Dear design office,

We sell small kitchen appliances and want a compact cordless electric kettle for people who live alone, office desks and hotel rooms. We plan 200,000 a year at a middle price. It should last five years at five boils a day.

The jug must hold at least 0.7 L, which is three cups. With its lid shut it should fit within 190 mm from front to back, 135 mm across and 210 mm high, and weigh no more than 550 g empty. Buyers want to wipe the inside by hand, so the mouth must be at least 70 mm wide. The standing water must touch no plastic.

The supply is 220 V, and hotel wiring limits us to 1,000 W. A full jug at 20 °C should boil within 8 minutes, show that it is heating, and switch itself off at the boil. If switched on empty it must protect itself. People will overfill it, so spilled water and condensed steam must stay away from live parts. IEC 60335-2-15 applies.

The jug stands on our existing power base, which has a flat top and connects at any angle. The base needs a well in the jug 30 mm across and 13.5 mm deep. In it stand an earth pin of 3 mm on the centre, a live ring of 13 mm and a neutral ring of 21 mm outside diameter.

The lid must open with one finger at no more than 5 N, swing at least 80 degrees, stay open under the tap and stay shut during pouring. Scale flakes over 5 mm must stay in the jug. The handle must take a 35 N upward pull and leave the fingers 20 mm of room. Full or empty, the jug must stand on a 10 degree slope.

Kind regards,
Product management

# The design

**What the water and the wiring ask for**

I set the full mark at 0.8 L, a little above the three cups. Heating that by 80 K takes 0.8 × 4.19 × 80 = 268 kJ. An 800 W element needs 5.6 minutes without losses and 7.0 minutes at 80% efficiency. That meets 8 minutes and draws 3.6 A, well inside the hotel's limit.

The handle load is the full jug, about 1.3 kg or 12.7 N, lifted briskly. I size for 40 N, about three times that weight. For the open lid I take a careless push of 10 N at its front edge.

**A cone, and why not a cylinder**

A slim cylinder with a 75 mm bore meets the mouth width, but 0.7 L stands 158 mm deep in it. Over a heater bay of 30 mm the water reaches 188 mm, and almost nothing of the 210 mm is left for steam and lid. A cylinder as wide as the foot fits, but its lid has 1.8 times the area and its spout stands outside the foot.

So the wall tapers from 114 mm across at the foot to 84 mm at the neck. The spout's tip is 56 mm from the axis, inside the foot's bead at 59 mm, and the mouth is still 77 mm wide. With the floor's top at 30.5 mm above the table, 0.8 L comes to 124 mm, where I press a mark into the back wall.

Glass would also keep plastic out of the water. The wall has about 47,500 mm² of surface: 3 mm glass weighs about 355 g, 0.5 mm stainless steel about 190 g. Glass would take the jug past 550 g. I choose 304 steel for shell, spout and floor.

**Heating without a hole in the vessel**

An immersed coil needs sealed holes through the wall and gets in the way of a cloth. I put the element under the floor instead: a bought open ring, 8 mm thick and 72 mm across its centre line, brazed to a 2 mm aluminium spreader, which is brazed to the steel. The spreader's 82 mm disc passes 800 W over 53 cm², or 15 W/cm².

The floor's skirt fits inside the shell. Both edges are rolled up together as a bead, and a laser weld closes the top of the lap, so no water stands in the joint. Studs for the control are welded underneath.

The control is bought, because it must match the base and carry approvals. It combines the three-pole coupler with two dry-boil cut-outs at 140 °C, one in each pole, so one backs up the other.

**Getting steam to the switch and water away from it**

A steam switch in the base would need a tube some 140 mm long, where condensate can collect, and would put the button far from the thumb. I put the switch in the handle's head. Steam leaves through a port under the rim and a straight 4 mm duct about 16 mm long, and meets an 85 °C bimetal. A silicone grommet 2 mm thick, squeezed to 1.6 mm, seals the duct to the shell.

The bimetal sits on a closed snout that plugs a bulkhead with an O-ring. This parts the wet room from the live terminals, but a little vapour could still pass beside the wires, through their window in the handle. Once the handle is screwed on, a stiff neutral-cure silicone paste fills that window round them; it is a grade low in volatiles, to spare the switch's contacts. A moulded plug would be one more part to thread, and beside two 2 mm wires the 4.4 mm window leaves no room for its walls. Silicone hardly bonds to polypropylene, so the paste is pressed through until it swells out behind the window's edges and is held there; whether it keeps the vapour out is to be tested. A sloping shelf sends water into two gutters beside the wires, and it leaves through two 4 mm holes in the heel, outside the bottom cover. The spout's lip is at 164 mm and the port's bore starts at 165.2 mm, so an overfilled jug on a level table spills at the front first.

**A handle hung from its head**

The grip is 24 mm wide and about 22 mm thick, free at its lower end, with a spine along the shell. The handle cover's lowest snaps sit 25 mm above that end; whether the seam stays shut there is to be tested. Two tapped posts hold the top and one screw the foot. At 40 N, each post's steel sleeve presses 20 N on 4 × 1.75 mm of plastic, or 2.9 MPa. The pull acts about 37 mm outside the sleeves, and over the 143 mm between them and the foot screw this gives about 10 N drawing the foot away from the shell. The two upper screws tighten on the sleeves, so creep in the plastic does not loosen them.

Handle, handle cover, rocker and bottom cover enclose live parts and are flame-retardant (V0) polypropylene. The lid holds no live part and its condensate drips into the water, so it is plain polypropylene.

**The lid's catch and its stop**

A push-fit lid would have to hold against the water yet open below 5 N, and its grip would change with heat and wear. A sliding latch separates the two. Its nose reaches 2.1 mm under the curled rim and clears it by 1.4 mm after 3.5 mm of travel. The spring has 0.4 mm wire, 4 mm outside diameter and 12 active coils, which gives 0.4 N/mm. Compressed from 22 to 16 mm it pushes with 2.4 N, and with 3.8 N at full travel. One finger in the lid's dish pulls the latch and lifts the lid.

Two goosenecks carry the lid round the steam duct to a 2 mm pin. At 100 degrees they meet a stop on the handle. The 10 N push acts 99 mm from the pin and the stop about 13 mm from it, so the stop takes 76 N, 38 N on each gooseneck.

**Making and assembling 200,000**

This volume pays for press tools and injection moulds. The shell is deep-drawn in four stages with one anneal, which suits a wall that opens steadily toward the foot. Floor, spout and the lid's steel liner are pressed. The plastic parts have draft, and their snaps and holes lie where slides can reach them. The latch is acetal, to slide well. Switch, control, element, lamp and fasteners are bought.

Studs, spreader and element go on the floor first. Spout and posts are welded to the shell, then the floor is rolled in and welded. Control, grommet and wired handle follow, then the silicone round the wires, the switch and the rocker. The lid is hooked in nose first and gets its pin, and the handle cover then shuts the pin in. The bottom cover, with red lens and neon lamp, closes the underside.

**Check against the brief**

- Capacity: met, 0.8 L at the mark for the 0.7 L asked.
- Size: met, 168 × 118 × 185 mm within 190 × 135 × 210 mm.
- Mass: estimated at 490 g, to be weighed.
- Mouth: met, 77 mm, with 70 mm the least.
- No plastic in standing water: met up to the mark.
- Power: met, 800 W of the 1,000 W. Boiling time: 6.2 to 7.0 minutes at 90 to 80% efficiency, to be tested.
- Heating light: met, a neon across the element.
- Switching off at the boil and when dry: provided for, to be tested.
- Overfilling: to be tested. The port is only 1.2 mm above the lip, so a tilt of about 1 degree toward the handle sends water into the duct first, and the gutters must carry it.
- Power base: met, by a coupler with the given well, 30 mm across and 13.5 mm deep, and contacts of 3, 13 and 21 mm.
- Lid: the swing is met, 100 degrees against 80. The spring asks for 3.8 N at most; friction is to be tested. Ridges that snap 0.2 mm past the stop hold it open, also to be tested.
- Lid shut in pouring: missed. There is no gasket, so a very brisk pour can leak under the lid. That water can scald, so the lid needs a silicone lip against the front half of the rim. Two things have to be worked out: how the lip is held across the latch's notch, and a section that seals and yet, with the latch's friction, takes no more than the 1.2 N that the spring leaves of the 5 N. The back half must stay unsealed, because overfilling covers the strainer and trapped steam would then drive boiling water out of the spout.
- Flakes: met for those wider than the 4.5 mm strainer holes; a long, narrow sliver can still pass end-on. Product management has yet to say whether length alone counts; if it does, the strainer needs finer holes.
- Handle pull: at 40 N the bearing stress of 2.9 MPa is well below the 10 MPa or so at which steam-hot polypropylene yields; the whole load path is to be tested.
- Finger room: met along the lower 88 mm of the grip, with 22 to 29 mm over most of it; missed in the arch above, where the gap closes. Four fingers side by side take about 80 mm, so they fit below the arch; a grip that ended 15 mm higher would leave them only 73 mm. If the 20 mm must hold in the arch too, the handle's head has to be redrawn; that question is open.
- Slope: with the centre of mass taken 90 mm up and 10 mm toward the handle, the 44.5 mm footing tips at 21 degrees; to be tested.
- Five years, about 9,100 boils: to be confirmed with the switch and control suppliers and tested.
- IEC 60335-2-15: to be tested. Price: not costed.

One weak spot remains in the lid. Under the 10 N push I estimate 21 MPa in the goosenecks, which leaves a slight set when cold; steam-hot, they yield at about half that load. This is not good enough: the goosenecks need more than twice their bending strength, from a deeper section or a glass-filled polypropylene, and then a steam-hot test.

Someone may also lift the full jug, 12.7 N, by its latched lid, and a lid that gives way then drops boiling water. I size for the handle's 40 N. In 0.4 mm sheet the liner's notch would start to yield at an estimated 11.5 N, so the liner is 0.8 mm thick: strength in bending grows with the square of the thickness, which gives 46 N. The hinge takes about half the 40 N, so 10 N pulls on each gooseneck, at most 19 mm from the pin, or 190 N mm. The push on the open lid bends each with 38 × 13 = 494 N mm, and steam-hot they bear half of that, 247 N mm. Notch and goosenecks are to be tested under this pull.

**Two changes before release**

The model below still lacks the lid's lip and the stronger goosenecks, and both hold up its release.

design.py (build123d, millimetres) builds the pieces and their assembly, and ends with product, the parts list, where each made piece names the folder of its shop programs. Its other words: bodies: what moves as one, the first standing still; joins: how the copies of a body hold; joints: a tree, each at 0 in the pose drawn; after: joints that move first; holds_by: the pair that keeps a setting, or hand, or load; stops: copies that meet at the end of a range; followers: pushed along until they touch; springs: their two ends; cables: drawn only; order: each copy with the way it comes from, and how far; show: about six seconds of the product at work; set: formed after fitting; part_of: the larger machine; limbs: a latch, tab or flap that bends as part of its piece; yearly: how many are made in a year; spec: the ratings, loads, sizes and flows of such a product; turn: leaves its place by turning. Part 1 of 2:

FILE: design.py
"""Cordless stainless kettle, 0.8 L, 220 V, 800 W: the jug, which stands on a separate three-pole 360 degree power base."""

from functools import cache
from math import atan, copysign, cos, degrees, pi, radians, sin, sqrt, tan

from build123d import *


UP = (Align.CENTER, Align.CENTER, Align.MIN)
DOWN = (Align.CENTER, Align.CENTER, Align.MAX)
FLIP = Rot(180, 0, 0)
SHEET, WALL, PLAY, DRAFT = 0.5, 2, 0.3, 0.6
TAPPER, PILOT, CLEAR = 2.9, 2.3, 3.4  # tapping screws and their holes

# Vessel: radius and height
SEAM_Z, RIM_Z = 20, 172
FOOT_R, KNEE, NECK = 57, (54.5, 63), (41.9, 170.6)
TAPER = degrees(atan((KNEE[0] - NECK[0]) / (NECK[1] - KNEE[1])))
RIM_BEND, RIM_WRAP = 1.6, 270  # the rim curls inward
BEAD_R = 1.4
BEAD_WRAP, FOOT_WRAP = 282, 225  # the floor's rim and the shell's foot are rolled up together in the bead
FLOOR_Z, FLOOR_BEND, SKIRT_LEAN = 30, 1.5, 0.12  # the floor's skirt lies tight in the shell
LEVEL_Z, LEVEL_R, LEVEL_ARC = 124, 1.2, 18  # the 0.8 L mark, pressed in behind the spine
STRAINER_Z, STRAINER_D, STRAINER_ROWS, STRAINER_RISE, STRAINER_ANGLE = 159, 4.5, 5, 5.5, 8.5
PORT_Z, PORT_W, PORT_R, BORE = 167.2, 5.3, 1.5, 4  # square steam port, higher than the spout's lip
DRAIN_D, SPOUT_DRAIN_Z = 2, 127  # drains of the spout and the lid
SPOUT_EDGE = [(27, 164), (25, 146), (19, 133), (9, 123.5), (0, 121)]  # y, z
BEAK = [(112, -45.5, 6.5), (170, -57, 31)]  # z, x of the ridge, depth of the V at BEAK_Y
BEAK_Y = 30

# Heater and control
SPREADER_R, SPREADER_T, SPREADER_HOLE = 41, 2, 5
HEATER_Z = FLOOR_Z - SPREADER_T
RING_R, TUBE_D, TUBE_Z, RING_GAP = 36, 8, HEATER_Z - 3, 30
STUD_R, STUD_ANGLES = 25, (60, 180, 300)
POST_R, POST_ANGLES, POST_Z = 26, (0, 120, 240), 7
CONTROL_R, COUPLER_R, WELL_Z, PLATE_T, WASHER_T, LUG_RING_T = 19, 17, 14, 1, 0.8, 0.75
STUD_L, STUD_FLANGE = 8, 1
TAB_W, TAB_T, TAB_L = 4.8, 0.8, 7  # push-on tabs, DIN 46244
TAB_ANGLES = {"live": -40, "neutral": 40, "earth": 90}
TAB_Z = 16
EARTH = Location((16, 43, FLOOR_Z), (180, 0, 175))

# Bottom cover and lamp
BOWL = [(44.5, 0), (55.2, 7.5), (57.3, SEAM_Z)]
LENS_Z, LENS_W, LENS_H, LENS_SUNK, LENS_SEAT, LENS_BACK = 12.8, 21.5, 8, 1.5, 55, 53.4
SWELL = (19, 7.5)
WINDOW_W, WINDOW_H, LENS_CATCH = 17, 4.6, 50
STUB_D, STUB_L = 2.5, 7.4  # the lens is gated on a stub that points at the lamp
LAMP_Y, LAMP_D, LAMP_L = -43, 5, 20
KERB_Z = 6.5  # keeps drips from the coupler

# Handle: x and z
HALF = 12
HEEL_Z, GRIP_END, SPINE = 15, 47.5, 6.5
GAP = [(59, 144.6), (64.8, 142.9), (82.5, 119), (86.6, 88)]  # under the grip, from the spine on
SEAM = [(40, 171.7), (50, 171.5), (60, 170.2), (70.3, 166), (79.3, 159.6), (87.5, 149.8), (93.8, 136.4), (98.5, 119), (100.9, 99), (101.5, 81), (101.6, 55), (101.6, 40)]
CROWN = (10.3, 10, 9.3, 8.7, 8, 7.4, 7, 6.8, 6.7, 6.7, 6.7, 6.7)  # the cover's height over each point of the seam
TONGUE_END, TONGUE_LEAN, TONGUE_GAP = (50.8, 0, 181.5), 25, 0.7
ANCHOR_Z, ANCHOR_Y, ANCHOR_L, FLAT_H = 150.5, 4.5, 6, 0.3  # both anchors stand on a flat that is pressed out of the shell
SLEEVE_D, SLEEVE_L, FLANGE_D, FLANGE_T = 4, 2, 7, 0.5  # the handle screws tighten on steel sleeves
SEAL_T, SEAL_GAP = 2, 1.6  # the steam seal's flange, free and squeezed
BULKHEAD_X, SHELF_Z, SHELF_T = 63.3, 157.7, 1.5  # they part the wet hinge room from the switch's room
DUCT_W, CHAMBER_X = 6.6, 59.6  # steam duct, and the chamber before the bimetal
WAY_W, WAY_Z, RIB_T = 4.4, 146.8, 1.4  # the wires' way down the spine, between two gutters
WEEP_Y, WEEP_X, HEEL_DRAIN, HEEL_DRAIN_D = 7.2, 47.5, (60.8, 5.9), 4  # where water enters and leaves the gutters
TAIL_Z, PILOT_L = 8, 8.1
TAIL = Pos(45, 0, TAIL_Z)  # screw at the spine's foot
FACE_LEAN = 50
FACE = Location((84, 0, 161), (0, FACE_LEAN, 0))  # the rocker's frame: x runs down the handle, z stands out of it
DRAW = Plane(FACE).z_dir
ROCKER = [(-6, 0.3, 40.5, 14.4), (0.5, 0.4, 35, 14.2), (7, 1.8, 23.5, 13.6)]  # z, x, length, width
ROCKER_R, THUMB, THUMB_R = 6.2, (6.5, 0, 53.1), 50  # its corners, and the hollow in its face
PIVOT_Z, THROW = -10, 12
SKIRT_CUT = Plane(Location((-4, 0, ROCKER[0][0]), (0, 11, 0)))  # the rocker's skirt clears the bulkhead
SWITCH_L, SWITCH_W, SWITCH_Z, EAR_T = 24, 11, -17, 2
SWITCH_EAR = Location((83, 0, 137.5), (0, 90, 0))
SNOUT = Location((BULKHEAD_X, 0, 165), (0, 90, 0))  # the switch's steam end, which plugs the bulkhead and ends flush with it, clear of the lid's goosenecks
SNOUT_D, SNOUT_RING_Z, COLLAR_L, TAB_Y = 8.5, 1.6, 3.1, 6.6  # its O-ring lies midway along the bore
SEAT_R, LEAD_L, LEAD_ANGLE = SNOUT_D / 2 + 0.1, 1, 20  # that bore, and the O-ring's lead-in at its mouth
LEVER_Z, LEVER_T, STEM_X, STEM_D, STEM_L = -5.5, 1.5, 6, 3, 3
CLIP_W, CLIP_Y, CLIP_GRIP = 5, 5.6, 0.5  # the rocker clips under two lugs of the lever
SNAPS, SNAP_W, BARB_D, BARB = [(70.8, 158.8), (96, 103), (96, 73)], 7, 4, 0.65  # where the cover's barbs sit
CHANNEL = 9.3  # half the width inside the grip at x = 45

# Lid, from the middle of the rim
LID_R, CREASE_R, DOME = 41.3, 36, 3.8
TOP = Location((-2.5, 0, 8.1), (0, -5.5, 0))
DISH_R, DISH_DEPTH, PAD_X, PAD_Z, PAD_HOLLOW = 20, 12.5, 2.5, 0.2, 60
LINER_R, LINER_FOOT_R, LINER_TOP, LINER_DEPTH, LINER_T, LID_SCREW_Y = 38.1, 34.2, 0.8, 10.4, 0.8, 27  # its rim seats in the lid's skirt
SLIDE_Z = LINER_T - LINER_DEPTH
BAR_W, BAR_H, NOSE_X, NOSE_Z, RAMP, TRAVEL = 8.6, 4.3, -40.8, (-7.7, -3.7), 2.3, 3.5
SPRING_X, SPRING_L, SPRING_FREE, SPRING_D, SPRING_WIRE = -23, 16, 22, 4, 0.4
SPRING_Z, POST_L = SLIDE_Z + 2.2, 2.5
LAP = 1  # the rib over the spring already covers the slider at rest, so their edges never meet
RIBS = [(-17, (-BAR_W / 2 - 1.05, BAR_W / 2 + 1.05), 26, 1.5, SLIDE_Z + PLAY),  # x, y, length, width, lower edge
        (SPRING_X + SPRING_L / 2, (0,), SPRING_L + 2 * LAP, 1.5, SLIDE_Z + BAR_H + PLAY),
        (SPRING_X + SPRING_L + POST_L / 2, (0,), POST_L, 3.6, SLIDE_Z + PLAY),
        (-37.5, (0,), 2.4, BAR_W + 0.2, NOSE_Z[1] + PLAY)]  # the last one shuts the liner's notch
LINER_HOLES = [(0, -LID_SCREW_Y, CLEAR), (0, LID_SCREW_Y, CLEAR), (28, 0, DRAIN_D)]
HINGE, PIN_D, PIN_L, PIN_HOLE, KNUCKLE_R, OPEN = Vector(57.5, 0, 174), 2, 16, 2.2, 2.2, 100
ARM_R, ARM_T, SPOKE_R, SPOKE_BACK = 9.8, 5.9, 13.2, (4.8, -8.6)  # two goosenecks, from the hinge
ARM = [(5.35, -17), (9.2, -17), (9.2, 3.2), (5.1, 6.3)]  # y and z
SPOKE = [(3.7, -17), (7.2, -17), (7.2, 3), (3.5, 3)]
STOP_X, STOP_L, STOP_W, STOP_T = 43.5, 6, 9.8, 2.5  # the handle's open stop
DETENT_X, DETENT_R, DETENT = -4, 0.9, 0.2  # a ridge on each gooseneck snaps over the stop by this much


def on_wall(z, angle=0):
    """A frame on the shell's cone: z stands out of the steel, x runs down it."""
    return Rot(0, 0, angle) * Location((KNEE[0] - (z - KNEE[1]) * tan(radians(TAPER)), 0, z), (0, 90 - TAPER, 0))


def wall_x(z, off=0):
    return on_wall(z).position.X + off, z


def polar(r, angles, z):
    return [Rot(0, 0, a) * Pos(r, 0, z) for a in angles]


def spun(line, side, t=SHEET):
    """Sheet of thickness t, turned about z from one of its faces."""
    with BuildPart() as sheet:
        with BuildSketch(Plane.XZ):
            with BuildLine():
                add(line)
                offset(amount=t, side=side)
            make_face()
        revolve(axis=Axis.Z)
    return sheet.part


def pilot(place, depth, d=PILOT + 0.1):
    """A cored hole that runs down from place."""
    with BuildPart() as hole:
        with BuildSketch(place):
            Circle(d / 2)
        extrude(amount=-depth, taper=DRAFT)
    return hole.part


def prism(*corners):
    """A side view, drawn through in y."""
    with BuildPart() as solid:
        with BuildSketch(Plane.XZ):
            Polygon(*corners, align=None)
        extrude(amount=60, both=True)
    return solid.part


# ---------------------------------------------------------------- vessel

def shell_line(wrap=RIM_WRAP, foot=FOOT_WRAP):
    """The shell's outside, from the rim to the edge of the foot; they are curled by wrap and foot degrees, and the rest of each stands straight."""
    up = Vector(0, 1).rotate(Axis.Z, TAPER)
    with BuildLine() as line:
        cone = Line(Vector(NECK) + up * radians(RIM_WRAP - wrap) * (RIM_BEND - SHEET / 2), KNEE)
        belly = TangentArc(KNEE, (FOOT_R, SEAM_Z + BEAD_R), tangent=-up)
        curl = JernArc(belly @ 1, belly % 1, BEAD_R - 2 * SHEET, foot)
        if foot < FOOT_WRAP:
            Line(curl @ 1, curl @ 1 + (curl % 1) * radians(FOOT_WRAP - foot) * (BEAD_R - 1.5 * SHEET))
        JernArc(cone @ 0, up, RIM_BEND, wrap - TAPER)
    return line.wire()


def vessel(off):
    """All that lies inside the shell's outer face, grown by off."""
    with BuildPart() as solid:
        with BuildSketch(Plane.XZ):
            with BuildLine():
                cone = Line(wall_x(190, off), wall_x(KNEE[1], off))
                belly = TangentArc(cone @ 1, (FOOT_R + off, SEAM_Z + 2), tangent=cone % 1)
                Polyline(belly @ 1, (FOOT_R + off, 0), (0, 0), (0, 190), cone @ 0)
            make_face()
        revolve(axis=Axis.Z)
    return Rot(0, 0, 90) * solid.part


STRAINER = [on_wall(STRAINER_Z - row * STRAINER_RISE, 180 + k * STRAINER_ANGLE / 2) for row in range(STRAINER_ROWS) for k in range(row + 1 - STRAINER_ROWS, STRAINER_ROWS - row, 2)]
OPENINGS = [(on_wall(SPOUT_DRAIN_Z, 180), DRAIN_D), *[(place, STRAINER_D) for place in STRAINER]]


FLAT = on_wall(ANCHOR_Z) * Pos(0, 0, FLAT_H)
ANCHORS = [FLAT * Pos(0, y, 0) for y in (-ANCHOR_Y, ANCHOR_Y)]


def anchor_flat(inset):
    with BuildPart() as flat:
        with BuildSketch(FLAT * Pos(0, 0, -inset)):
            SlotCenterToCenter(2 * ANCHOR_Y, 7.2 - inset, rotation=90)
        extrude(amount=-2, taper=-30)
    return flat.part


def level_mark(inset):
    """A short bead in the shell's back wall."""
    with BuildPart() as mark:
        with BuildSketch(Plane.XZ.rotated((0, 0, inset - LEVEL_ARC / 2))):
            with Locations(wall_x(LEVEL_Z, 0.1)):
                Circle(LEVEL_R - inset)
        revolve(axis=Axis.Z, revolution_arc=LEVEL_ARC - 2 * inset)
    return mark.part


def make_shell(wrap=RIM_WRAP, foot=FOOT_WRAP, embossed=True):
    with BuildPart() as shell:
        add(spun(shell_line(wrap, foot), Side.RIGHT), rotation=(0, 0, 90))
        for place, d in OPENINGS:
            with Locations(place):
                Hole(d / 2, 1.5)
        with BuildSketch(Plane.YZ.offset(NECK[0])):
            with Locations((0, PORT_Z)):
                RectangleRounded(PORT_W, PORT_W, PORT_R)
        extrude(amount=1, both=True, mode=Mode.SUBTRACT)
        if embossed:
            add([level_mark(0) & vessel(-SHEET / 2), anchor_flat(0) - vessel(-SHEET / 2)])
            add([level_mark(SHEET), anchor_flat(SHEET)], mode=Mode.SUBTRACT)
    return shell.part


def make_steam_seal():
    """A grommet in the steam port; the handle's duct presses on its flange."""
    with BuildPart() as seal:
        with BuildSketch(Plane.XY.offset(-0.1)):
            RectangleRounded(PORT_W + 1.8, PORT_W + 2.6, PORT_R + 0.5)
        extrude(amount=SEAL_T + 0.1)
        with BuildSketch():
            RectangleRounded(PORT_W, PORT_W, PORT_R)
        extrude(amount=-1)
        with BuildSketch(Plane.XY.offset(-SHEET - 0.1)):
            RectangleRounded(PORT_W + 0.8, PORT_W + 0.8, PORT_R + 0.4)
        extrude(amount=-0.7, taper=20)
        with BuildSketch():
            RectangleRounded(BORE, BORE, PORT_R - 0.7)
        extrude(amount=SEAL_T, both=True, mode=Mode.SUBTRACT)
    return seal.part


def spout_form(off):
    """The V on the shell; off = 0 is the spout's inside, SHEET its outside."""
    with BuildPart() as form:
        for z, ridge, depth in BEAK:
            with BuildSketch(Plane.XY.offset(z)):
                with BuildLine():
                    tip, back = ridge + SHEET - off, ridge + depth + (SHEET - off) * sqrt(1 + (1.2 * depth / BEAK_Y) ** 2)
                    Bezier((back, -BEAK_Y), (tip - (back - tip) / 2.5, 0), (back, BEAK_Y), weights=[1, 2.5, 1])
                    Polyline((back, BEAK_Y), (0, BEAK_Y), (0, -BEAK_Y), (back, -BEAK_Y))
                make_face()
        loft(ruled=True)
        add(vessel(off))
    return form.part


def make_spout():
    with BuildPart() as spout:
        with BuildSketch(Plane.YZ.offset(-25)) as edge:
            with BuildLine():
                Spline(SPOUT_EDGE + [(-y, z) for y, z in SPOUT_EDGE[-2::-1]])
                Line(SPOUT_EDGE[0], (-SPOUT_EDGE[0][0], SPOUT_EDGE[0][1]))
            make_face()
            fillet(edge.vertices(), 2.5)
        extrude(amount=-40)
        add(spout_form(SHEET), mode=Mode.INTERSECT)
        add(spout_form(0), mode=Mode.SUBTRACT)
    return spout.part


def floor_line(wrap=BEAD_WRAP):
    """The floor's underside; its rim is rolled by wrap degrees, and the rest of it stands straight."""
    rise, r = FLOOR_Z - SEAM_Z, FOOT_R - 2 * SHEET
    with BuildLine() as line:
        FilletPolyline((0, rise), (r - SKIRT_LEAN, rise), (r, BEAD_R), radius=FLOOR_BEND)
        bead = JernArc((r, BEAD_R), (SKIRT_LEAN, BEAD_R - rise), BEAD_R, wrap)
        if wrap < BEAD_WRAP:
            Line(bead @ 1, bead @ 1 + (bead % 1) * radians(BEAD_WRAP - wrap) * (BEAD_R - SHEET / 2))
    return line.wire()


def make_floor():
    return spun(floor_line(), Side.LEFT)


def make_spreader():
    with BuildPart() as spreader:
        Cylinder(SPREADER_R, SPREADER_T, align=UP)
        with Locations(polar(STUD_R, STUD_ANGLES, 0)):
            Hole(SPREADER_HOLE / 2)
    return spreader.part


# ---------------------------------------------------------------- handle

def over_seam(lift=0):
    """All that lies on the cover's side of the seam."""
    with BuildPart() as over:
        with BuildSketch(Plane.XZ):
            with BuildLine():
                seam = Spline([(x + lift * DRAW.X, z + lift * DRAW.Z) for x, z in SEAM])
                Polyline(seam @ 1, (101, -40), (190, -40), (190, 260), (0, 260), (0, (seam @ 0).Y), seam @ 0)
            make_face()
        extrude(amount=60, both=True)
    return over.part


def behind_tongue(gap=0):
    with BuildPart() as behind:
        with Locations(Location(TONGUE_END, (0, 90 + TONGUE_LEAN, 0)) * Pos(0, 0, gap)):
            Box(400, 200, 300, align=UP)
        with Locations(HINGE):
            Cylinder(ARM_R - gap, 60, rotation=(90, 0, 0))
    return behind.part


def end_cut(x, z):
    """All that lies under an end of the handle, which is crowned for draft."""
    with BuildPart() as under:
        with Locations((x, 0, z + 2)):
            Box(80, 40, 20, align=DOWN)
        with Locations((x, 0, z + 150)):
            Cylinder(150, 90, rotation=(0, 90, 0), mode=Mode.SUBTRACT)
    return under.part


def end_edges(part, z):
    return [e for e in part.edges() if z - 0.1 < e.bounding_box().min.Z and e.bounding_box().max.Z < z + 1 and 30 < e.center().X < 140]


def channel(x):
    return CHANNEL + (x - 45) * tan(radians(DRAFT))


def wedge(back, front):
    """A slab through the handle, this wide to each side at x = 0 and at x = 180."""
    with BuildPart() as slab:
        with BuildSketch():
            Polygon((0, -back), (180, -front), (180, front), (0, back), align=None)
        extrude(amount=250)
    return slab.part


@cache
def handle_form(inset, spine=True):
    """Spine and grip as one solid, inset from their outside; it runs on past the shell and the seam."""
    with BuildLine() as gap:
        Polyline((67, 5), (67, 39), wall_x(55, SPINE + 0.5), wall_x(137, SPINE - 0.2))
        fillet(gap.vertices().sort_by(Axis.Y)[1:3], 20)
        arcs = [TangentArc(gap.wire() @ 1, point, tangent=gap.wire() % 1) for point in GAP]
        tail = Line(GAP[-1], arcs[-1] @ 1 + (arcs[-1] % 1) * 48)
    line = gap.wire() if spine else Wire([Edge.make_line(arcs[1] @ 0 - (arcs[1] % 0) * 30, arcs[1] @ 0), *arcs[1:], tail])
    line = line.offset_2d(inset, side=Side.LEFT, closed=False) if inset else line
    start, end = sorted((line @ 0, line @ 1), key=lambda p: p.X)
    front = [(25, 220), (25, start.Y)] if spine else [(start.X, 220)]
    with BuildPart() as form:
        with BuildSketch(Plane.XZ):
            with BuildLine():
                add(line)
                Polyline(end, (150, end.Y), (150, 220), *front, start)
            make_face()
        extrude(amount=HALF - inset, taper=3)
        side = form.faces().sort_by(Axis.Y)[0].edges()
        fillet([e for e in side if 40 < e.center().X < 100 and 10 < e.center().Z < 160], 7.5 - inset)
        mirror(about=Plane.XZ)
    return form.part


def shelf(x, down=0):
    """A point on the hinge room's floor, which falls toward the shell."""
    return x, SHELF_Z + (x - HINGE.X) * tan(radians(TAPER)) - down


def spine_room():
    """Open toward the shell: the hinge room, which drains into two gutters, and between these the wires' way, roofed by the shelf."""
    with BuildPart() as room:
        deep = FLAT_H + ANCHOR_L + PLAY
        add(prism((0, HEEL_Z + 1.5), (70, HEEL_Z + 2.4), (70, 100), wall_x(135, deep), wall_x(ANCHOR_Z + 4.2, deep), (0, ANCHOR_Z + 4.8)))
        add(prism(shelf(30), shelf(BULKHEAD_X + 0.2), (BULKHEAD_X + 0.2, 200), (30, 200)))
        with BuildSketch(Plane.YZ.offset(WEEP_X)):
            with Locations((-WEEP_Y - 2, SHELF_Z - 2), (WEEP_Y + 2, SHELF_Z - 2)):
                Rectangle(4, 6)
        extrude(amount=-17, taper=-DRAFT)
        with BuildSketch(Plane.YZ.offset(67)):
            with GridLocations(WAY_W + RIB_T, 0, 2, 1):
                Rectangle(RIB_T, 2 * (WAY_Z - 0.7))
        extrude(amount=-30, taper=0.55, mode=Mode.SUBTRACT)
        add(handle_form(WALL - 0.2) & wedge(10.3, 8.4), mode=Mode.INTERSECT)
    return room.part


def grip_side(into=0):
    """The side view of the switch's room, reaching so far into its walls."""
    back, wall, end = BULKHEAD_X + WALL - 0.2 - into, (FLAT_H + ANCHOR_L + SLEEVE_L) / cos(radians(TAPER)) - into, GRIP_END + WALL - into
    return prism((back, 210), shelf(back, SHELF_T - into), shelf(wall_x(SHELF_Z - 2, wall)[0], SHELF_T - into), wall_x(140, wall), (60, end + 0.7), (160, end - 0.6), (160, 210))


def grip_room():
    """The switch's dry room under the cover."""
    return handle_form(WALL - 0.2, False) & grip_side() & wedge(channel(0), channel(180))


COVER_END = Plane(Location((SEAM[-1][0], 0, GRIP_END + WALL), (0, -41, 0)))  # the inside of its lower end leans, for the core
SEAM_LINE = Edge.make_spline([Vector(x, 0, z) for x, z in SEAM])


def head_window():
    """A cross in the handle's front wall: the harness passes it with its receptacles on, and then the sleeves stand in its arms."""
    z = (FLAT * Pos(0, 0, ANCHOR_L + SLEEVE_L / 2)).position.Z
    with BuildPart() as window:
        with BuildSketch(Plane.YZ.offset(38)):
            with Locations((0, z)):
                SlotCenterToCenter(2 * ANCHOR_Y, SLEEVE_D + 0.8)
            with Locations((0, WAY_Z)):
                Rectangle(WAY_W, z + 3.1 - WAY_Z, align=(Align.CENTER, Align.MIN))
        extrude(amount=16)
    return window.part

def steam_chamber():
    """The seat of the switch's snout, and before it the room where the duct ends, open below."""
    with BuildPart() as chamber:
        with Locations(SNOUT * Pos(0, 0, CHAMBER_X - SNOUT.position.X)):
            Cylinder(SEAT_R, 10, align=UP)
        with Locations(SNOUT * Pos(0, 0, COLLAR_L)):
            Cone(SEAT_R, SEAT_R + LEAD_L * tan(radians(LEAD_ANGLE)), LEAD_L, align=DOWN)
    return chamber.part

def hinge_post():
    """Bulkhead and steam duct; the duct carries the lid's bearing and its open stop."""
    with BuildPart() as post:
        with BuildSketch(Plane.XZ):
            with Locations((BULKHEAD_X, HINGE.Z)):
                Rectangle(WALL - 0.25, 40, align=(Align.MIN, Align.CENTER))
        extrude(amount=HALF, both=True, taper=0.55)
        add(cover_form(WALL + 0.15), mode=Mode.INTERSECT)
        with BuildSketch(Plane.YZ.offset(BULKHEAD_X + 0.25)):
            for width, low, high in ((2.2, SHELF_Z - 2, PORT_Z), (DUCT_W, PORT_Z - 3.6, PORT_Z + 3.6), (4.2, PORT_Z, HINGE.Z + KNUCKLE_R + 0.25)):
                with Locations((0, (low + high) / 2)):
                    Rectangle(width, high - low)
        extrude(amount=-23, taper=0.55)
        split(bisect_by=Plane(on_wall(PORT_Z)).offset(SEAL_GAP))
        split(bisect_by=Plane(Location((HINGE.X, 0, SHELF_Z - SHELF_T / 2), (0, -TAPER, 0))))
        with BuildSketch(Plane.YZ.offset(NECK[0])):
            with Locations((0, PORT_Z + 0.1)):
                RectangleRounded(BORE, BORE, PORT_R - 0.7)
        extrude(amount=CHAMBER_X + 0.2 - NECK[0], taper=0.55, mode=Mode.SUBTRACT)
        with BuildSketch(Plane.XZ):
            with Locations((STOP_X, HINGE.Z + KNUCKLE_R)):
                Rectangle(STOP_L, STOP_T, align=Align.MIN)
        extrude(amount=STOP_W / 2, both=True, taper=0.55)
        with Locations(SNOUT * Pos(0, 0, COLLAR_L)):
            Cylinder(SNOUT_D / 2 + 1.2, 1.5, align=DOWN)
        with Locations(Location(HINGE, (90, 0, 0))):
            Cylinder(KNUCKLE_R, DUCT_W)
            Hole(PIN_HOLE / 2)
    return post.part


def heel_drains():
    return [pilot(Pos(HEEL_DRAIN[0], y, TAIL_Z - 3) * FLIP, 13, HEEL_DRAIN_D + 0.2) for y in (-HEEL_DRAIN[1], HEEL_DRAIN[1])]


def grip_drains():
    """Two notches in the grip's floor that let condensate out."""
    with BuildPart() as notches:
        with BuildSketch(Plane.YZ.offset(SEAM[-1][0] - DRAIN_D)):
            with Locations((-4, GRIP_END), (4, GRIP_END)):
                Rectangle(DRAIN_D, 6)
        extrude(amount=5, taper=-1)
    return notches.part


def snap_places():
    """On the inner faces of the grip's walls: y points out through the wall."""
    return [Location((x, 0, z), FACE.orientation) * Rot(0, 0, turn) * Pos(0, channel(x), 0) for x, z in SNAPS for turn in (0, 180)]


def snap_groove(at, way, half):
    """The grooves that the barbs of both sides drop into; they run out along way, for their slide."""
    with BuildPart() as groove:
        with BuildSketch(Plane((at[0], 0, at[1]), (0, 1, 0), way).offset(-BARB_D / 2 - 0.2)):
            Rectangle(2 * half, BARB_D + PLAY)
        extrude(amount=120, taper=-0.55)
    return groove.part


def snap_grooves():
    """The upper pair holds the cover down, the lower pair holds it in; its lip is cut back where it would run out thin."""
    top, middle, low = SNAPS
    upper, lower = (snap_groove(at, way, channel(at[0]) + BARB + 0.05) for at, way in ((top, (1, 0, 0)), (low, (0, 0, 1))))
    return [upper, lower + snap_groove((middle[0] + 3, middle[1] + 7), (0, 0, 1), channel(low[0]) + BARB + 0.2)]


def make_handle():
    with BuildPart() as handle:
        add(handle_form(0))
        add([end_cut(55, HEEL_Z), end_cut(115, GRIP_END)], mode=Mode.SUBTRACT)
        fillet(end_edges(handle, HEEL_Z) + end_edges(handle, GRIP_END), 2.5)
        add([vessel(0.05), over_seam()], mode=Mode.SUBTRACT)
        with Locations((0, 0, SEAM_Z + BEAD_R)):  # room for the bead
            Cylinder(FOOT_R + 2 * (BEAD_R - SHEET) + PLAY, 2 * (BEAD_R + PLAY), mode=Mode.SUBTRACT)
        Cylinder(BOWL[2][0] + 0.2, SEAM_Z, align=UP, mode=Mode.SUBTRACT)  # and for the bottom cover
        with BuildSketch(Plane.XY.offset(HEEL_Z - 1)):  # tail that reaches into the bottom cover
            Polygon((TAIL.position.X, -3.3), (60, -3.45), (60, 3.45), (TAIL.position.X, 3.3), align=None)
        add(extrude(amount=5.4, mode=Mode.PRIVATE) - end_cut(55, HEEL_Z))
        with Locations(TAIL):
            Cylinder(3.2, HEEL_Z + 2.3 - TAIL_Z, align=UP)
        add([spine_room(), grip_room()], mode=Mode.SUBTRACT)
        add(hinge_post())
        with BuildPart(mode=Mode.PRIVATE) as seat:  # screw boss for the switch
            with BuildSketch(SWITCH_EAR):
                Circle(TAPPER)
            extrude(amount=-14, taper=-DRAFT)
            add(handle_form(1), mode=Mode.INTERSECT)
        add(seat.part)
        add([pilot(SWITCH_EAR, PILOT_L), pilot(TAIL * FLIP, PILOT_L), head_window(), steam_chamber(), grip_drains(), *heel_drains(), *snap_grooves()], mode=Mode.SUBTRACT)
    return handle.part


def oval(high, inset):
    """The section of the cover and of the lid's tongue, fuller than an ellipse; the seam is at y = 0."""
    full = lambda v: copysign(abs(v) ** 0.78, v)
    turns = [pi * (k + 0.5) / 10 for k in range(20)]
    return Face(Wire(Edge.make_spline([Vector((HALF + 0.05 - inset) * full(sin(a)), -1.5 - (high + 1.5 - inset) * full(cos(a))) for a in turns], periodic=True, parameters=list(range(21)))))


@cache
def cover_form(inset):
    """The handle's back: ovals along the seam."""
    with BuildPart() as form:
        for (x, z), high in zip(SEAM, CROWN):
            with BuildSketch(Plane((x, 0, z), (0, 1, 0), SEAM_LINE % SEAM_LINE.param_at_point((x, 0, z)))):
                add(oval(high, inset))
        loft()
    return form.part


def rocker_window():
    with BuildPart() as window:
        with BuildSketch(FACE * Pos(ROCKER[0][1] - PLAY, 0, -7)):
            RectangleRounded(ROCKER[0][2] - 0.5, ROCKER[0][3] + 2 * PLAY, ROCKER_R)
        extrude(amount=15, taper=-1)
    return window.part


def make_handle_cover():
    with BuildPart() as cover:
        add(cover_form(0))
        add(end_cut(115, GRIP_END), mode=Mode.SUBTRACT)
        fillet(end_edges(cover, GRIP_END), 2.5)
        add(cover_form(WALL).split(COVER_END), mode=Mode.SUBTRACT)
        add(over_seam(), mode=Mode.INTERSECT)
        add(behind_tongue(TONGUE_GAP), mode=Mode.INTERSECT)
        add(rocker_window(), mode=Mode.SUBTRACT)
        with BuildPart(mode=Mode.PRIVATE) as inside:  # snap arms
            for place in snap_places():
                with BuildSketch(Plane(place * Rot(-90, 0, 0)).offset(-0.5)):
                    Circle(BARB_D / 2)
                barb = extrude(amount=BARB + 0.5, mode=Mode.PRIVATE)
                add(barb.split(Plane(place * Pos(0, BARB, 0.2) * Rot(72, 0, 0))))
                with BuildSketch(place * Pos(0, -0.75, -BARB_D / 2 - 0.1)):
                    Rectangle(SNAP_W, 1.3)
                extrude(amount=20, taper=-0.55)
            with BuildSketch(*snap_places()):  # their roots
                Rectangle(SNAP_W - 0.4, 2.4)
            add(extrude(amount=20, mode=Mode.PRIVATE) & over_seam())
            add(over_seam(0.5) - cover_form(1), mode=Mode.SUBTRACT)
        add(inside.part)
    return cover.part


def rocker_form(inset):
    with BuildPart() as form:
        for z, x, length, width in ROCKER:
            with BuildSketch(Plane.XY.offset(z)):
                with Locations((x, 0)):
                    RectangleRounded(length - 2 * inset, width - 2 * inset, ROCKER_R - inset)
        loft()
        with Locations(THUMB):
            Cylinder(THUMB_R + inset, 30, rotation=(90, 0, 0), mode=Mode.SUBTRACT)
    return form.part


def make_rocker():
    with BuildPart() as rocker:
        add(rocker_form(0))
        fillet(rocker.faces().filter_by(GeomType.CYLINDER).sort_by(SortBy.AREA)[-1].edges(), 0.6)
        add(rocker_form(1.6), mode=Mode.SUBTRACT)
        split(bisect_by=SKIRT_CUT)
        with BuildPart(mode=Mode.PRIVATE) as sockets:  # for the lever's stems
            with BuildSketch(Plane.XY.offset(LEVER_Z)):
                with GridLocations(2 * STEM_X, 0, 2, 1):
                    Circle(2.7)
            extrude(amount=15, taper=-DRAFT)
            add(rocker_form(0.8), mode=Mode.INTERSECT)
            add([pilot(Pos(x, 0, LEVER_Z) * FLIP, 7.2, STEM_D + PLAY) for x in (-STEM_X, STEM_X)], mode=Mode.SUBTRACT)
        add(sockets.part)
        with BuildSketch(Plane.YZ):  # clips
            skirt, side, catch, neck = ROCKER[0][0], ROCKER[0][3] / 2, LEVER_Z - LEVER_T - 0.15, CLIP_Y + CLIP_GRIP + 0.1
            Polygon((side, skirt), (neck, skirt), (neck, catch), (CLIP_Y, catch), (CLIP_Y, catch - 0.4), (neck + 0.1, catch - 1.5), (side - 0.1, catch - 1.5), align=None)
            mirror(about=Plane.YZ)
        extrude(amount=CLIP_W / 2, both=True)
    return rocker.part


# ---------------------------------------------------------------- lid

DOME_R = (CREASE_R**2 + DOME**2) / (2 * DOME)
BOWL_R = (DISH_R**2 + DISH_DEPTH**2) / (2 * DISH_DEPTH)
DISH_Z = DOME - DOME_R + sqrt(DOME_R**2 - DISH_R**2)
LID = Pos(0, 0, RIM_Z)


def dish(grow=0):
    with BuildPart() as ball:
        with Locations(TOP * Pos(0, 0, DISH_Z - DISH_DEPTH + BOWL_R)):
            Sphere(BOWL_R + grow)
    return ball.part


def before_pad(off):
    """All that lies in front of the slider's hollow finger face, moved by off."""
    with BuildPart() as before:
        with Locations(Location((PAD_X - PAD_HOLLOW, 0, 3), (0, 1.5, 0))):
            Cylinder(PAD_HOLLOW + off, 50, rotation=(0, 0, 180))
    return before.part


@cache
def lid_form(inset):
    """Skirt, leaning dome and tongue as one solid, inset from their outside."""
    r, crease, top = LID_R - 1.5 * inset, CREASE_R - 0.4 * inset, TOP * Location((0, 0, -inset), (0, 0, 180))
    with BuildPart() as form:
        for place, radius in ((Rot(0, 0, 180), r), (Location((0, 0, 1.4 - 0.3 * inset), (0, 0, 180)), r - 0.1), (top, crease)):
            with BuildSketch(place):
                Circle(radius)
        loft(ruled=True)
        with BuildSketch(Plane(top * Rot(90, 0, 0))):
            with BuildLine():
                TangentArc((0, DOME), (crease, 0), tangent=(1, 0))
                Polyline((crease, 0), (0, 0), (0, DOME))
            make_face()
        revolve(axis=Axis(top))
        with BuildSketch(Plane.YZ.offset(22)):
            with Locations((0, SEAM[1][1] - RIM_Z)):
                add(oval(CROWN[1] + 0.1, inset))
        add(extrude(amount=32, mode=Mode.PRIVATE).split(Plane.XY))
        if not inset:
            fillet(form.edges(Select.NEW).sort_by(SortBy.LENGTH)[-1], 2.5)
            fillet(form.edges().filter_by(lambda e: abs(e.length - 2 * pi * crease) < 1), 1.5)
    return form.part


def hinge_arms():
    """Two goosenecks from the tongue, one each side of the steam duct; at the open stop their spokes stand level."""
    back, low = SPOKE_BACK[0], -2 * ARM_R
    with BuildPart() as arms:
        with BuildSketch(Plane.YZ.offset(back)):
            Polygon(*ARM, align=None)
        extrude(amount=LINER_R + 0.5 - HINGE.X - back)
        with Locations((DETENT_X, STOP_W / 2 - DETENT + DETENT_R, 0)):
            Cylinder(DETENT_R, -low, align=DOWN)
        with BuildSketch(Plane.XZ):
            Circle(ARM_R + ARM_T)
            with Locations((0, RIM_Z - HINGE.Z)):
                Rectangle(-low, ARM_R, align=(Align.MAX, Align.MIN))
            Circle(ARM_R, mode=Mode.SUBTRACT)
        extrude(amount=-HALF, mode=Mode.INTERSECT)
        with BuildPart(mode=Mode.PRIVATE) as spoke:
            with BuildSketch(Plane.XZ):
                lead = [Vector(x, KNUCKLE_R).rotate(Axis.Z, OPEN) for x in (0, low)]
                Polygon(*lead, (back, low), SPOKE_BACK, (KNUCKLE_R - 0.2, 0.6), align=None)
                Circle(SPOKE_R, mode=Mode.INTERSECT)
                Circle(KNUCKLE_R)
                Circle(PIN_HOLE / 2, mode=Mode.SUBTRACT)
            extrude(amount=-HALF)
            with BuildSketch(Plane.YZ):
                Polygon(*SPOKE, align=None)
            extrude(amount=ARM_R, both=True, mode=Mode.INTERSECT)
        add(spoke.part)
        mirror(about=Plane.XZ)
    return LID.inverse() * Pos(HINGE) * arms.part


def make_lid():
    with BuildPart() as lid:
        with BuildPart(mode=Mode.PRIVATE) as dam:  # the skirt runs on under the tongue and shuts it off from the steam
            Cone(LID_R - 1.2, LID_R - 1, 15, align=UP)
            Cone(LINER_R + 0.1, LINER_R - 0.1, 15, align=UP, mode=Mode.SUBTRACT)
            Box(50, 2 * HALF - 2, 30, align=(Align.MIN, Align.CENTER, Align.CENTER), mode=Mode.INTERSECT)
        add(lid_form(0))
        add([lid_form(WALL) - dam.part, LID.inverse() * behind_tongue()], mode=Mode.SUBTRACT)
        with BuildPart(mode=Mode.PRIVATE) as inside:  # the slider's guides and stops, the spring's seat and the screw bosses
            add(dish(1.8) & before_pad(-PLAY))
            for x, ys, length, width, z in RIBS:
                with BuildSketch(Plane.XY.offset(z)):
                    with Locations([(x, y) for y in ys]):
                        Rectangle(length, width)
                extrude(amount=25, taper=-DRAFT)
            with BuildSketch(Plane.XY.offset(SLIDE_Z)):
                with GridLocations(0, 2 * LID_SCREW_Y, 1, 2):
                    Circle(TAPPER)
            extrude(amount=25, taper=-DRAFT)
            add(lid_form(1) + Cylinder(38, 15, align=DOWN, mode=Mode.PRIVATE), mode=Mode.INTERSECT)
            add([pilot(Pos(0, y, SLIDE_Z) * FLIP, 17) for y in (-LID_SCREW_Y, LID_SCREW_Y)], mode=Mode.SUBTRACT)
        add(inside.part)
        add(dish(), mode=Mode.SUBTRACT)
        with Locations(TOP * Pos(0, 0, DISH_Z - 0.7)):  # bead round the dish
            Torus(DISH_R + 0.7, 1.2)
        add(hinge_arms())
    return lid.part


def liner_line():
    with BuildLine() as line:
        FilletPolyline((0, -LINER_DEPTH), (LINER_FOOT_R, -LINER_DEPTH), (LINER_R, LINER_TOP), radius=2.5)
    return line.wire()


NOTCH = [(y * (BAR_W / 2 + PLAY), z) for y, z in ((-1, NOSE_Z[0] - PLAY), (1, NOSE_Z[0] - PLAY), (1, LINER_TOP + 0.2), (-1, LINER_TOP + 0.2))]


def make_lid_liner():
    with BuildPart() as liner:
        add(spun(liner_line(), Side.LEFT, LINER_T))
        split(bisect_by=Plane.XY.offset(LINER_TOP - 0.05), keep=Keep.BOTTOM)  # trimmed level
        for x, y, d in LINER_HOLES:
            with Locations((x, y, 0)):
                Hole(d / 2)
        with BuildSketch(Plane.YZ) as notch:  # for the latch's nose
            Polygon(*NOTCH, align=None)
            fillet(notch.vertices().group_by(Axis.Y)[0], 0.4)
        extrude(amount=-50, mode=Mode.SUBTRACT)
    return liner.part


def make_latch():
    with BuildPart() as latch:
        with BuildSketch(Plane.XY.offset(SLIDE_Z)):
            with Locations((TOP.position.X, 0)):
                Circle(DISH_R + 1.1)
        extrude(amount=25, taper=1)
        split(bisect_by=Plane(TOP).offset(PAD_Z), keep=Keep.BOTTOM)
        add(before_pad(0), mode=Mode.SUBTRACT)
        fillet(latch.edges().filter_by(lambda e: e.bounding_box().min.Z > 0).sort_by(Axis.X)[0], 0.8)
        add(latch.part.split(Plane(TOP).offset(PAD_Z - 1.8), Keep.BOTTOM) - before_pad(1.8), mode=Mode.SUBTRACT)
        with BuildPart(mode=Mode.PRIVATE) as bar:  # bar, spring window and nose
            with BuildSketch(Plane.XZ):
                stop = SPRING_X - LAP - TRAVEL
                Polygon((PAD_X + 1, SLIDE_Z), (PAD_X + 1, SLIDE_Z + BAR_H), (stop, SLIDE_Z + BAR_H), (stop, NOSE_Z[1]), (NOSE_X, NOSE_Z[1]),
                        (NOSE_X, NOSE_Z[1] - 0.6), (NOSE_X + RAMP, NOSE_Z[0]), (SPRING_X - 3.5, NOSE_Z[0]), (SPRING_X - 2.5, SLIDE_Z), align=None)
            extrude(amount=BAR_W, both=True)
            with BuildSketch(Plane.XY.offset(SLIDE_Z)):
                Rectangle(100, BAR_W)
                with Locations((SPRING_X, 0)):
                    Rectangle(SPRING_L + POST_L, SPRING_D + 0.5, align=(Align.MIN, Align.CENTER), mode=Mode.SUBTRACT)
            extrude(amount=10, taper=DRAFT, mode=Mode.INTERSECT)
        add(bar.part)
    return latch.part


def make_latch_spring():
    """The room that its coils take as fitted."""
    with BuildPart() as spring:
        Cylinder(SPRING_D / 2, SPRING_L, align=UP)
        Hole(SPRING_D / 2 - SPRING_WIRE)
    return spring.part


# ---------------------------------------------------------------- underside

LENS = Location((0, -LENS_SEAT, LENS_Z), (90, 0, 0))  # z stands out of the cover
LENS_WALL = Plane(LENS * Pos(0, 0, LENS_BACK - LENS_SEAT) * Rot(0.7, 0, 0))  # the drafted inner face that its window opens into
COVER_SCREWS = polar(POST_R, POST_ANGLES, POST_Z) + [TAIL]


def bowl(inset):
    with BuildPart() as form:
        with BuildSketch(Plane.XZ):
            with BuildLine():
                corner = TangentArc((BOWL[0][0], inset), (BOWL[1][0] - 0.93 * inset, BOWL[1][1] + 0.36 * inset), tangent=(1, 0))
                side = TangentArc(corner @ 1, (BOWL[2][0] - inset, SEAM_Z), tangent=corner % 1)
                Polyline(side @ 1, (0, SEAM_Z), (0, inset), corner @ 0)
            make_face()
        revolve(axis=Axis.Z)
    return form.part


def lens_pocket():
    with BuildPart() as pocket:
        with BuildSketch(LENS):
            Ellipse(LENS_W / 2 + 0.15, LENS_H / 2 + 0.15)
        extrude(amount=20)
        with BuildSketch(LENS):
            Rectangle(WINDOW_W, WINDOW_H)
        extrude(amount=-WALL)
        split(bisect_by=LENS_WALL)
    return pocket.part


def wire_notch():
    """The way in for the wires and the handle's tail."""
    with BuildPart() as notch:
        with BuildSketch(Pos(BOWL[2][0], 0, HEEL_Z - 2 * PLAY)):
            Rectangle(10, 7.6)
        extrude(amount=10, taper=-3)
    return notch.part


def make_bottom_cover():
    with BuildPart() as cover:
        for y, grow in ((-58, 0), (-48, 5)):  # the swell under the lens
            with BuildSketch(Plane.XZ.offset(-y)):
                with Locations((0, LENS_Z + 2)):
                    Ellipse(SWELL[0] + grow, SWELL[1] + grow)
        loft()
        Cone(54.4, BOWL[2][0] - 0.4, SEAM_Z, align=UP, mode=Mode.INTERSECT)
        add(bowl(0))
        add(bowl(WALL).split(LENS_WALL, Keep.BOTTOM), mode=Mode.SUBTRACT)
        for place in COVER_SCREWS:  # sunk screw seats
            with BuildSketch(place):
                Circle(4.8)
            extrude(amount=WALL - 0.2 - place.position.Z, taper=-1)
            with BuildSketch(place * Pos(0, 0, -WALL)):
                Circle(3.2)
            extrude(amount=-10, taper=-1, mode=Mode.SUBTRACT)
            with Locations(place):
                Hole(CLEAR / 2)
        Cone(COUPLER_R + WALL, COUPLER_R + WALL - 0.2, KERB_Z, align=UP)
        Cone(COUPLER_R + PLAY, COUPLER_R + PLAY + 0.1, KERB_Z, align=UP, mode=Mode.SUBTRACT)
        with PolarLocations(36, 6, 30):  # drains
            Hole(1.25)
        with BuildSketch(Plane.XY.offset(LENS_Z + 3.5)):  # ribs that the lens snaps behind
            with Locations((0, -LENS_CATCH)), GridLocations(WINDOW_W + 1.6, 0, 2, 1):
                Rectangle(1.4, LENS_BACK - LENS_CATCH + 0.5, align=(Align.CENTER, Align.MAX))
        add(extrude(amount=-LENS_Z - 3, taper=-DRAFT, mode=Mode.PRIVATE) & bowl(0.8))
        add([wire_notch(), lens_pocket()], mode=Mode.SUBTRACT)
        with BuildPart(mode=Mode.PRIVATE) as forks:  # the lamp's clips and end stops
            with BuildSketch(Plane.XY.offset(WALL - 0.2)):
                with Locations((-7, LAMP_Y), (7, LAMP_Y)):
                    Rectangle(1.8, LAMP_D + 3)
            extrude(amount=LENS_Z + 0.7, taper=DRAFT)
            with Locations((0, LAMP_Y, LENS_Z)):
                Cylinder(LAMP_D / 2 - 0.04, LAMP_L, rotation=(0, 90, 0), mode=Mode.SUBTRACT)
                Box(LAMP_L, LAMP_D - 0.45, 5, align=UP, mode=Mode.SUBTRACT)
            with BuildSketch(Pos(0, LAMP_Y, WALL - 0.2)):
                with GridLocations(LAMP_L + 1.8, 0, 2, 1):
                    Rectangle(1.6, LAMP_D - 1)
            extrude(amount=LENS_Z - WALL + 0.2, taper=DRAFT)
        add(forks.part)
    return cover.part

def make_lens():
    with BuildPart() as lens:
        with BuildSketch(Plane.XY.offset(-LENS_SUNK)):
            across = sqrt((LENS_H / 2) ** 2 + LENS_SUNK**2)
            Ellipse(across * LENS_W / LENS_H, across)
            split(bisect_by=Plane.XZ)
        revolve(axis=Axis((0, 0, -LENS_SUNK), (1, 0, 0)))
        split(bisect_by=Plane.XY)
        with BuildSketch(Plane.XZ):  # snap legs
            x, z = WINDOW_W / 2 - 0.1, LENS_CATCH - LENS_SEAT - 0.2
            Polygon((x, 0.5), (x, z), (x + 0.6, z), (x + 0.6, z - 0.6), (x - 0.2, z - 2.2), (x - 1.1, z - 2.2), (x - 1.1, 0.5), align=None)
            mirror(about=Plane.YZ)
        extrude(amount=WINDOW_H / 2 - 0.8, both=True)
        Cylinder(STUB_D / 2, STUB_L, align=DOWN)
    return lens.part


# ---------------------------------------------------------------- bought parts

def make_heating_tube():
    with BuildPart() as tube:
        with BuildSketch(Plane.XZ.rotated((0, 0, RING_GAP))):
            with Locations((RING_R, 0)):
                Circle(TUBE_D / 2)
        revolve(axis=Axis.Z, revolution_arc=360 - 2 * RING_GAP)
        split(bisect_by=Plane.XY.offset(HEATER_Z - TUBE_Z), keep=Keep.BOTTOM)  # flattened for the braze
    return tube.part


def make_heater_bead():
    with BuildPart() as bead:
        Cylinder(2.5, 3, rotation=(0, 90, 0), align=UP)
    return bead.part


def make_heater_terminal():
    with BuildPart() as terminal:
        with Locations((3, 0, 0)):
            Cylinder(1, 3, rotation=(0, 90, 0), align=UP)
        with Locations((6, 0, 1)):
            Box(TAB_T, TAB_W, TAB_L + 3, align=DOWN)
    return terminal.part


def make_control():
    """Body of the coupler with its two dry-boil switches; z = 0 is the jug's underside, and the well takes the boss of a three-pole 360 degree power base."""
    top = HEATER_Z - PLATE_T
    with BuildPart() as control:
        with Locations((0, 0, POST_Z + 2)):
            Cylinder(CONTROL_R, top - POST_Z - 2, align=UP)
        with Locations((0, 0, 0.5)):
            Cylinder(COUPLER_R, WELL_Z, align=UP)
            Cylinder(COUPLER_R - 2, WELL_Z - 0.5, align=UP, mode=Mode.SUBTRACT)
        with Locations(polar(POST_R, POST_ANGLES, POST_Z)):
            Cylinder(3.4, 12, align=UP)
            with Locations((-5, 0, 3)):
                Box(8, 3, 9, align=UP)
            Cylinder(PILOT / 2, 9.5, align=UP, mode=Mode.SUBTRACT)
    return control.part


def make_control_plate():
    with BuildPart() as plate:
        with BuildSketch():
            Circle(CONTROL_R)
            with Locations(polar(STUD_R - 5, STUD_ANGLES, 0)):
                SlotCenterToCenter(10, 8)
            with Locations(polar(STUD_R, STUD_ANGLES, 0)):
                Circle(CLEAR / 2, mode=Mode.SUBTRACT)
        extrude(amount=-PLATE_T)
    return plate.part


def make_contact(d, length):
    """The coupler's centre pin or one of its rings."""
    with BuildPart() as contact:
        Cylinder(d / 2, length, align=DOWN)
        if d > 5:
            Hole(d / 2 - 0.6)
    return contact.part


def make_tab():
    with BuildPart() as tab:
        Box(TAB_L, TAB_W, TAB_T, align=(Align.MIN, Align.CENTER, Align.CENTER))
    return tab.part


def make_steam_switch():
    with BuildPart() as switch:
        with Locations((0, 0, SWITCH_Z)):
            Box(SWITCH_L, SWITCH_W, PIVOT_Z + 1 - SWITCH_Z, align=UP)
            with Locations((SWITCH_L / 2 - 2, 0, 0)):  # terminal block
                Box(4, 2 * TAB_Y + 2, PIVOT_Z + 1 - SWITCH_Z, align=UP)
            with Locations((SWITCH_L / 2 + 5.5, 0, 0)), GridLocations(0, 7.6, 1, 2):  # barriers between tabs and screw
                Box(12, 1.2, PIVOT_Z + 1 - SWITCH_Z, align=UP)
        split(bisect_by=Plane(FACE.inverse() * SNOUT).offset(COLLAR_L + PLAY))
        with BuildSketch(Plane(FACE.inverse() * SNOUT * Rot(90, 0, 0))):  # snout, with the groove of its O-ring
            Rectangle(SNOUT_D / 2, 6.5, align=Align.MIN)
            with Locations((SNOUT_D / 2, SNOUT_RING_Z)):
                Rectangle(2.2, 1.9, mode=Mode.SUBTRACT)
        revolve(axis=Axis(FACE.inverse() * SNOUT))
        with BuildSketch(FACE.inverse() * SWITCH_EAR):
            with Locations((-2.5, 0)):
                Rectangle(12, 7)
            Circle(CLEAR / 2, mode=Mode.SUBTRACT)
        extrude(amount=EAR_T)
        with Locations((0, 0, PIVOT_Z)):
            Cylinder(3.6, 6.2, rotation=(90, 0, 0), mode=Mode.SUBTRACT)
            Cylinder(1.05, 10.2, rotation=(90, 0, 0), mode=Mode.SUBTRACT)
    return switch.part


def make_switch_bimetal():
    with BuildPart() as disc:
        Cylinder(3.8, 0.4, align=UP)
    return disc.part


def make_switch_lever():
    with BuildPart() as lever:
        with Locations((0, 0, LEVER_Z)):
            Box(18.6, 8, LEVER_T, align=DOWN)
            with Locations((0, 0, -LEVER_T)):  # lugs for the rocker's clips
                Box(CLIP_W + 1, 2 * (CLIP_Y + CLIP_GRIP), 0.9, align=UP)
            with GridLocations(2 * STEM_X, 0, 2, 1):
                Cylinder(STEM_D / 2, STEM_L - 0.2, align=UP)
            with Locations((8, 0, 0)):  # heel: the stop at "off"
                Box(2.6, 8, LEVER_Z - PIVOT_Z - 1, align=DOWN)
        with Locations((0, 0, PIVOT_Z)):
            Cylinder(3.4, 6, rotation=(90, 0, 0))
            Cylinder(1, 10, rotation=(90, 0, 0))
    return lever.part


def make_neon_lamp():
    with BuildPart() as lamp:
        Cylinder(LAMP_D / 2, LAMP_L, rotation=(0, 90, 0))
        fillet(lamp.edges().filter_by(GeomType.CIRCLE).sort_by(Axis.X)[0], 2)
    return lamp.part


def make_weld_stud():
    with BuildPart() as stud:
        Cylinder(2.25, STUD_FLANGE, align=UP)
        Cylinder(1.5, STUD_L, align=UP)
        chamfer(stud.edges().group_by(Axis.Z)[-1], 0.3)
    return stud.part


def make_anchor():
    with BuildPart() as anchor:
        Cylinder(3.25, 0.8, align=UP)
        Cylinder(2.5, ANCHOR_L, align=UP)
        with Locations((0, 0, ANCHOR_L)):
            Hole(1.5, 4.2)
    return anchor.part


def make_handle_sleeve():
    with BuildPart() as sleeve:
        Cylinder(SLEEVE_D / 2, SLEEVE_L, align=UP)
        with Locations((0, 0, SLEEVE_L)):
            Cylinder(FLANGE_D / 2, FLANGE_T, align=UP)
        Hole(1.6)
    return sleeve.part


def make_hinge_pin():
    with BuildPart() as pin:
        Cylinder(PIN_D / 2, PIN_L, align=UP)
        chamfer(pin.edges().filter_by(GeomType.CIRCLE), 0.2)
    return pin.part


def make_spring_washer():
    with BuildPart() as washer:
        Cylinder(3.1, WASHER_T, align=UP)
        Hole(1.55)
        with Locations(Location((3, 0, WASHER_T / 2), (30, 0, 0))):
            Box(4, 0.25, 3, mode=Mode.SUBTRACT)
    return washer.part


def make_nut():
    with BuildPart() as nut:
        with BuildSketch():
            RegularPolygon(5.5 / 2, 6, major_radius=False)
            Circle(1.5, mode=Mode.SUBTRACT)
        extrude(amount=2.4)
    return nut.part


def make_ring_terminal():
    with BuildPart() as terminal:
        with BuildSketch():
            Circle(2.85)
            Rectangle(5, 2.8, align=(Align.MIN, Align.CENTER))
            Circle(1.6, mode=Mode.SUBTRACT)
        extrude(amount=LUG_RING_T)
        with BuildSketch(Plane.YZ.offset(4.8)):
            with Locations((0, 1.65)):
                Circle(1.65)
                Circle(0.9, mode=Mode.SUBTRACT)
        extrude(amount=4.8)
    return terminal.part


def make_screw(d, length, head, point=0):
    """Pan head with a cross recess."""
    with BuildPart() as screw:
        Cylinder(head / 2, 2.4, align=UP)
        fillet(screw.edges().sort_by(Axis.Z)[-1], 1.2)
        Cylinder(d / 2, length - point, align=DOWN)
        if point:
            with Locations((0, 0, point - length)):
                Cone(0.3, d / 2, point, align=DOWN)
        with Locations((0, 0, 2.4)), PolarLocations(0, 2, angular_range=180):
            Box(2.8, 0.7, 1.4, align=DOWN, mode=Mode.SUBTRACT)
    return screw.part


def make_o_ring():
    with BuildPart() as ring:
        Torus(3.75, 0.75)
    return ring.part


# ---------------------------------------------------------------- places

STUDS = [place * FLIP for place in polar(STUD_R, STUD_ANGLES, FLOOR_Z)]
WASHERS = [s * Pos(0, 0, SPREADER_T + PLATE_T) for s in STUDS] + [EARTH * Pos(0, 0, STUD_FLANGE + LUG_RING_T)]
TUBE_ENDS = [Rot(0, 0, a) * Location((RING_R, 0, TUBE_Z), (0, 0, -90 * a / RING_GAP)) for a in (-RING_GAP, RING_GAP)]
CONTROL_TABS = polar(CONTROL_R, TAB_ANGLES.values(), TAB_Z)
SWITCH_TABS = [FACE * Location((SWITCH_L / 2, y, SWITCH_Z + 3), (90, 0, 0)) for y in (-TAB_Y, TAB_Y)]
LAMP = Pos(0, LAMP_Y, LENS_Z)


def at(place, x=0, y=0, z=0):
    return (place * Pos(x, y, z)).position


def wire(finish, d, *points):
    """An insulated wire through these points."""
    p = [Vector(q) for q in points]
    ways = [((q - a).normalized() + (b - q).normalized()).normalized() for a, q, b in zip([2 * p[0] - p[1], *p], p, [*p[1:], 2 * p[-1] - p[-2]])]
    return {"d": d, "finish": finish, "through": [["jug", q, way] for q, way in zip(p, ways)]}


def up_the_spine(side):
    """From the bottom cover, round the bead, up the spine and under the switch to its tab."""
    spine = [(46, 18.4), (55, 18.5), (59.8, 19.2), (61.5, 24), (61, 38), *[wall_x(z, 2.8) for z in (56, 62, 100, 136, 143)], (48.6, 147.4), (51.5, WAY_Z + 1.1), (55, 148)]
    head = [at(FACE, x, side * y, z) for x, y, z in ((-2, 4, -21), (14, TAB_Y, -19.5), (23, TAB_Y, -18.5), (25, TAB_Y, -14.5))]
    return [(x, side * 1.05, z) for x, z in [(42.5, 18.4), *spine]] + head + [at(SWITCH_TABS[side > 0], TAB_L - 1)]
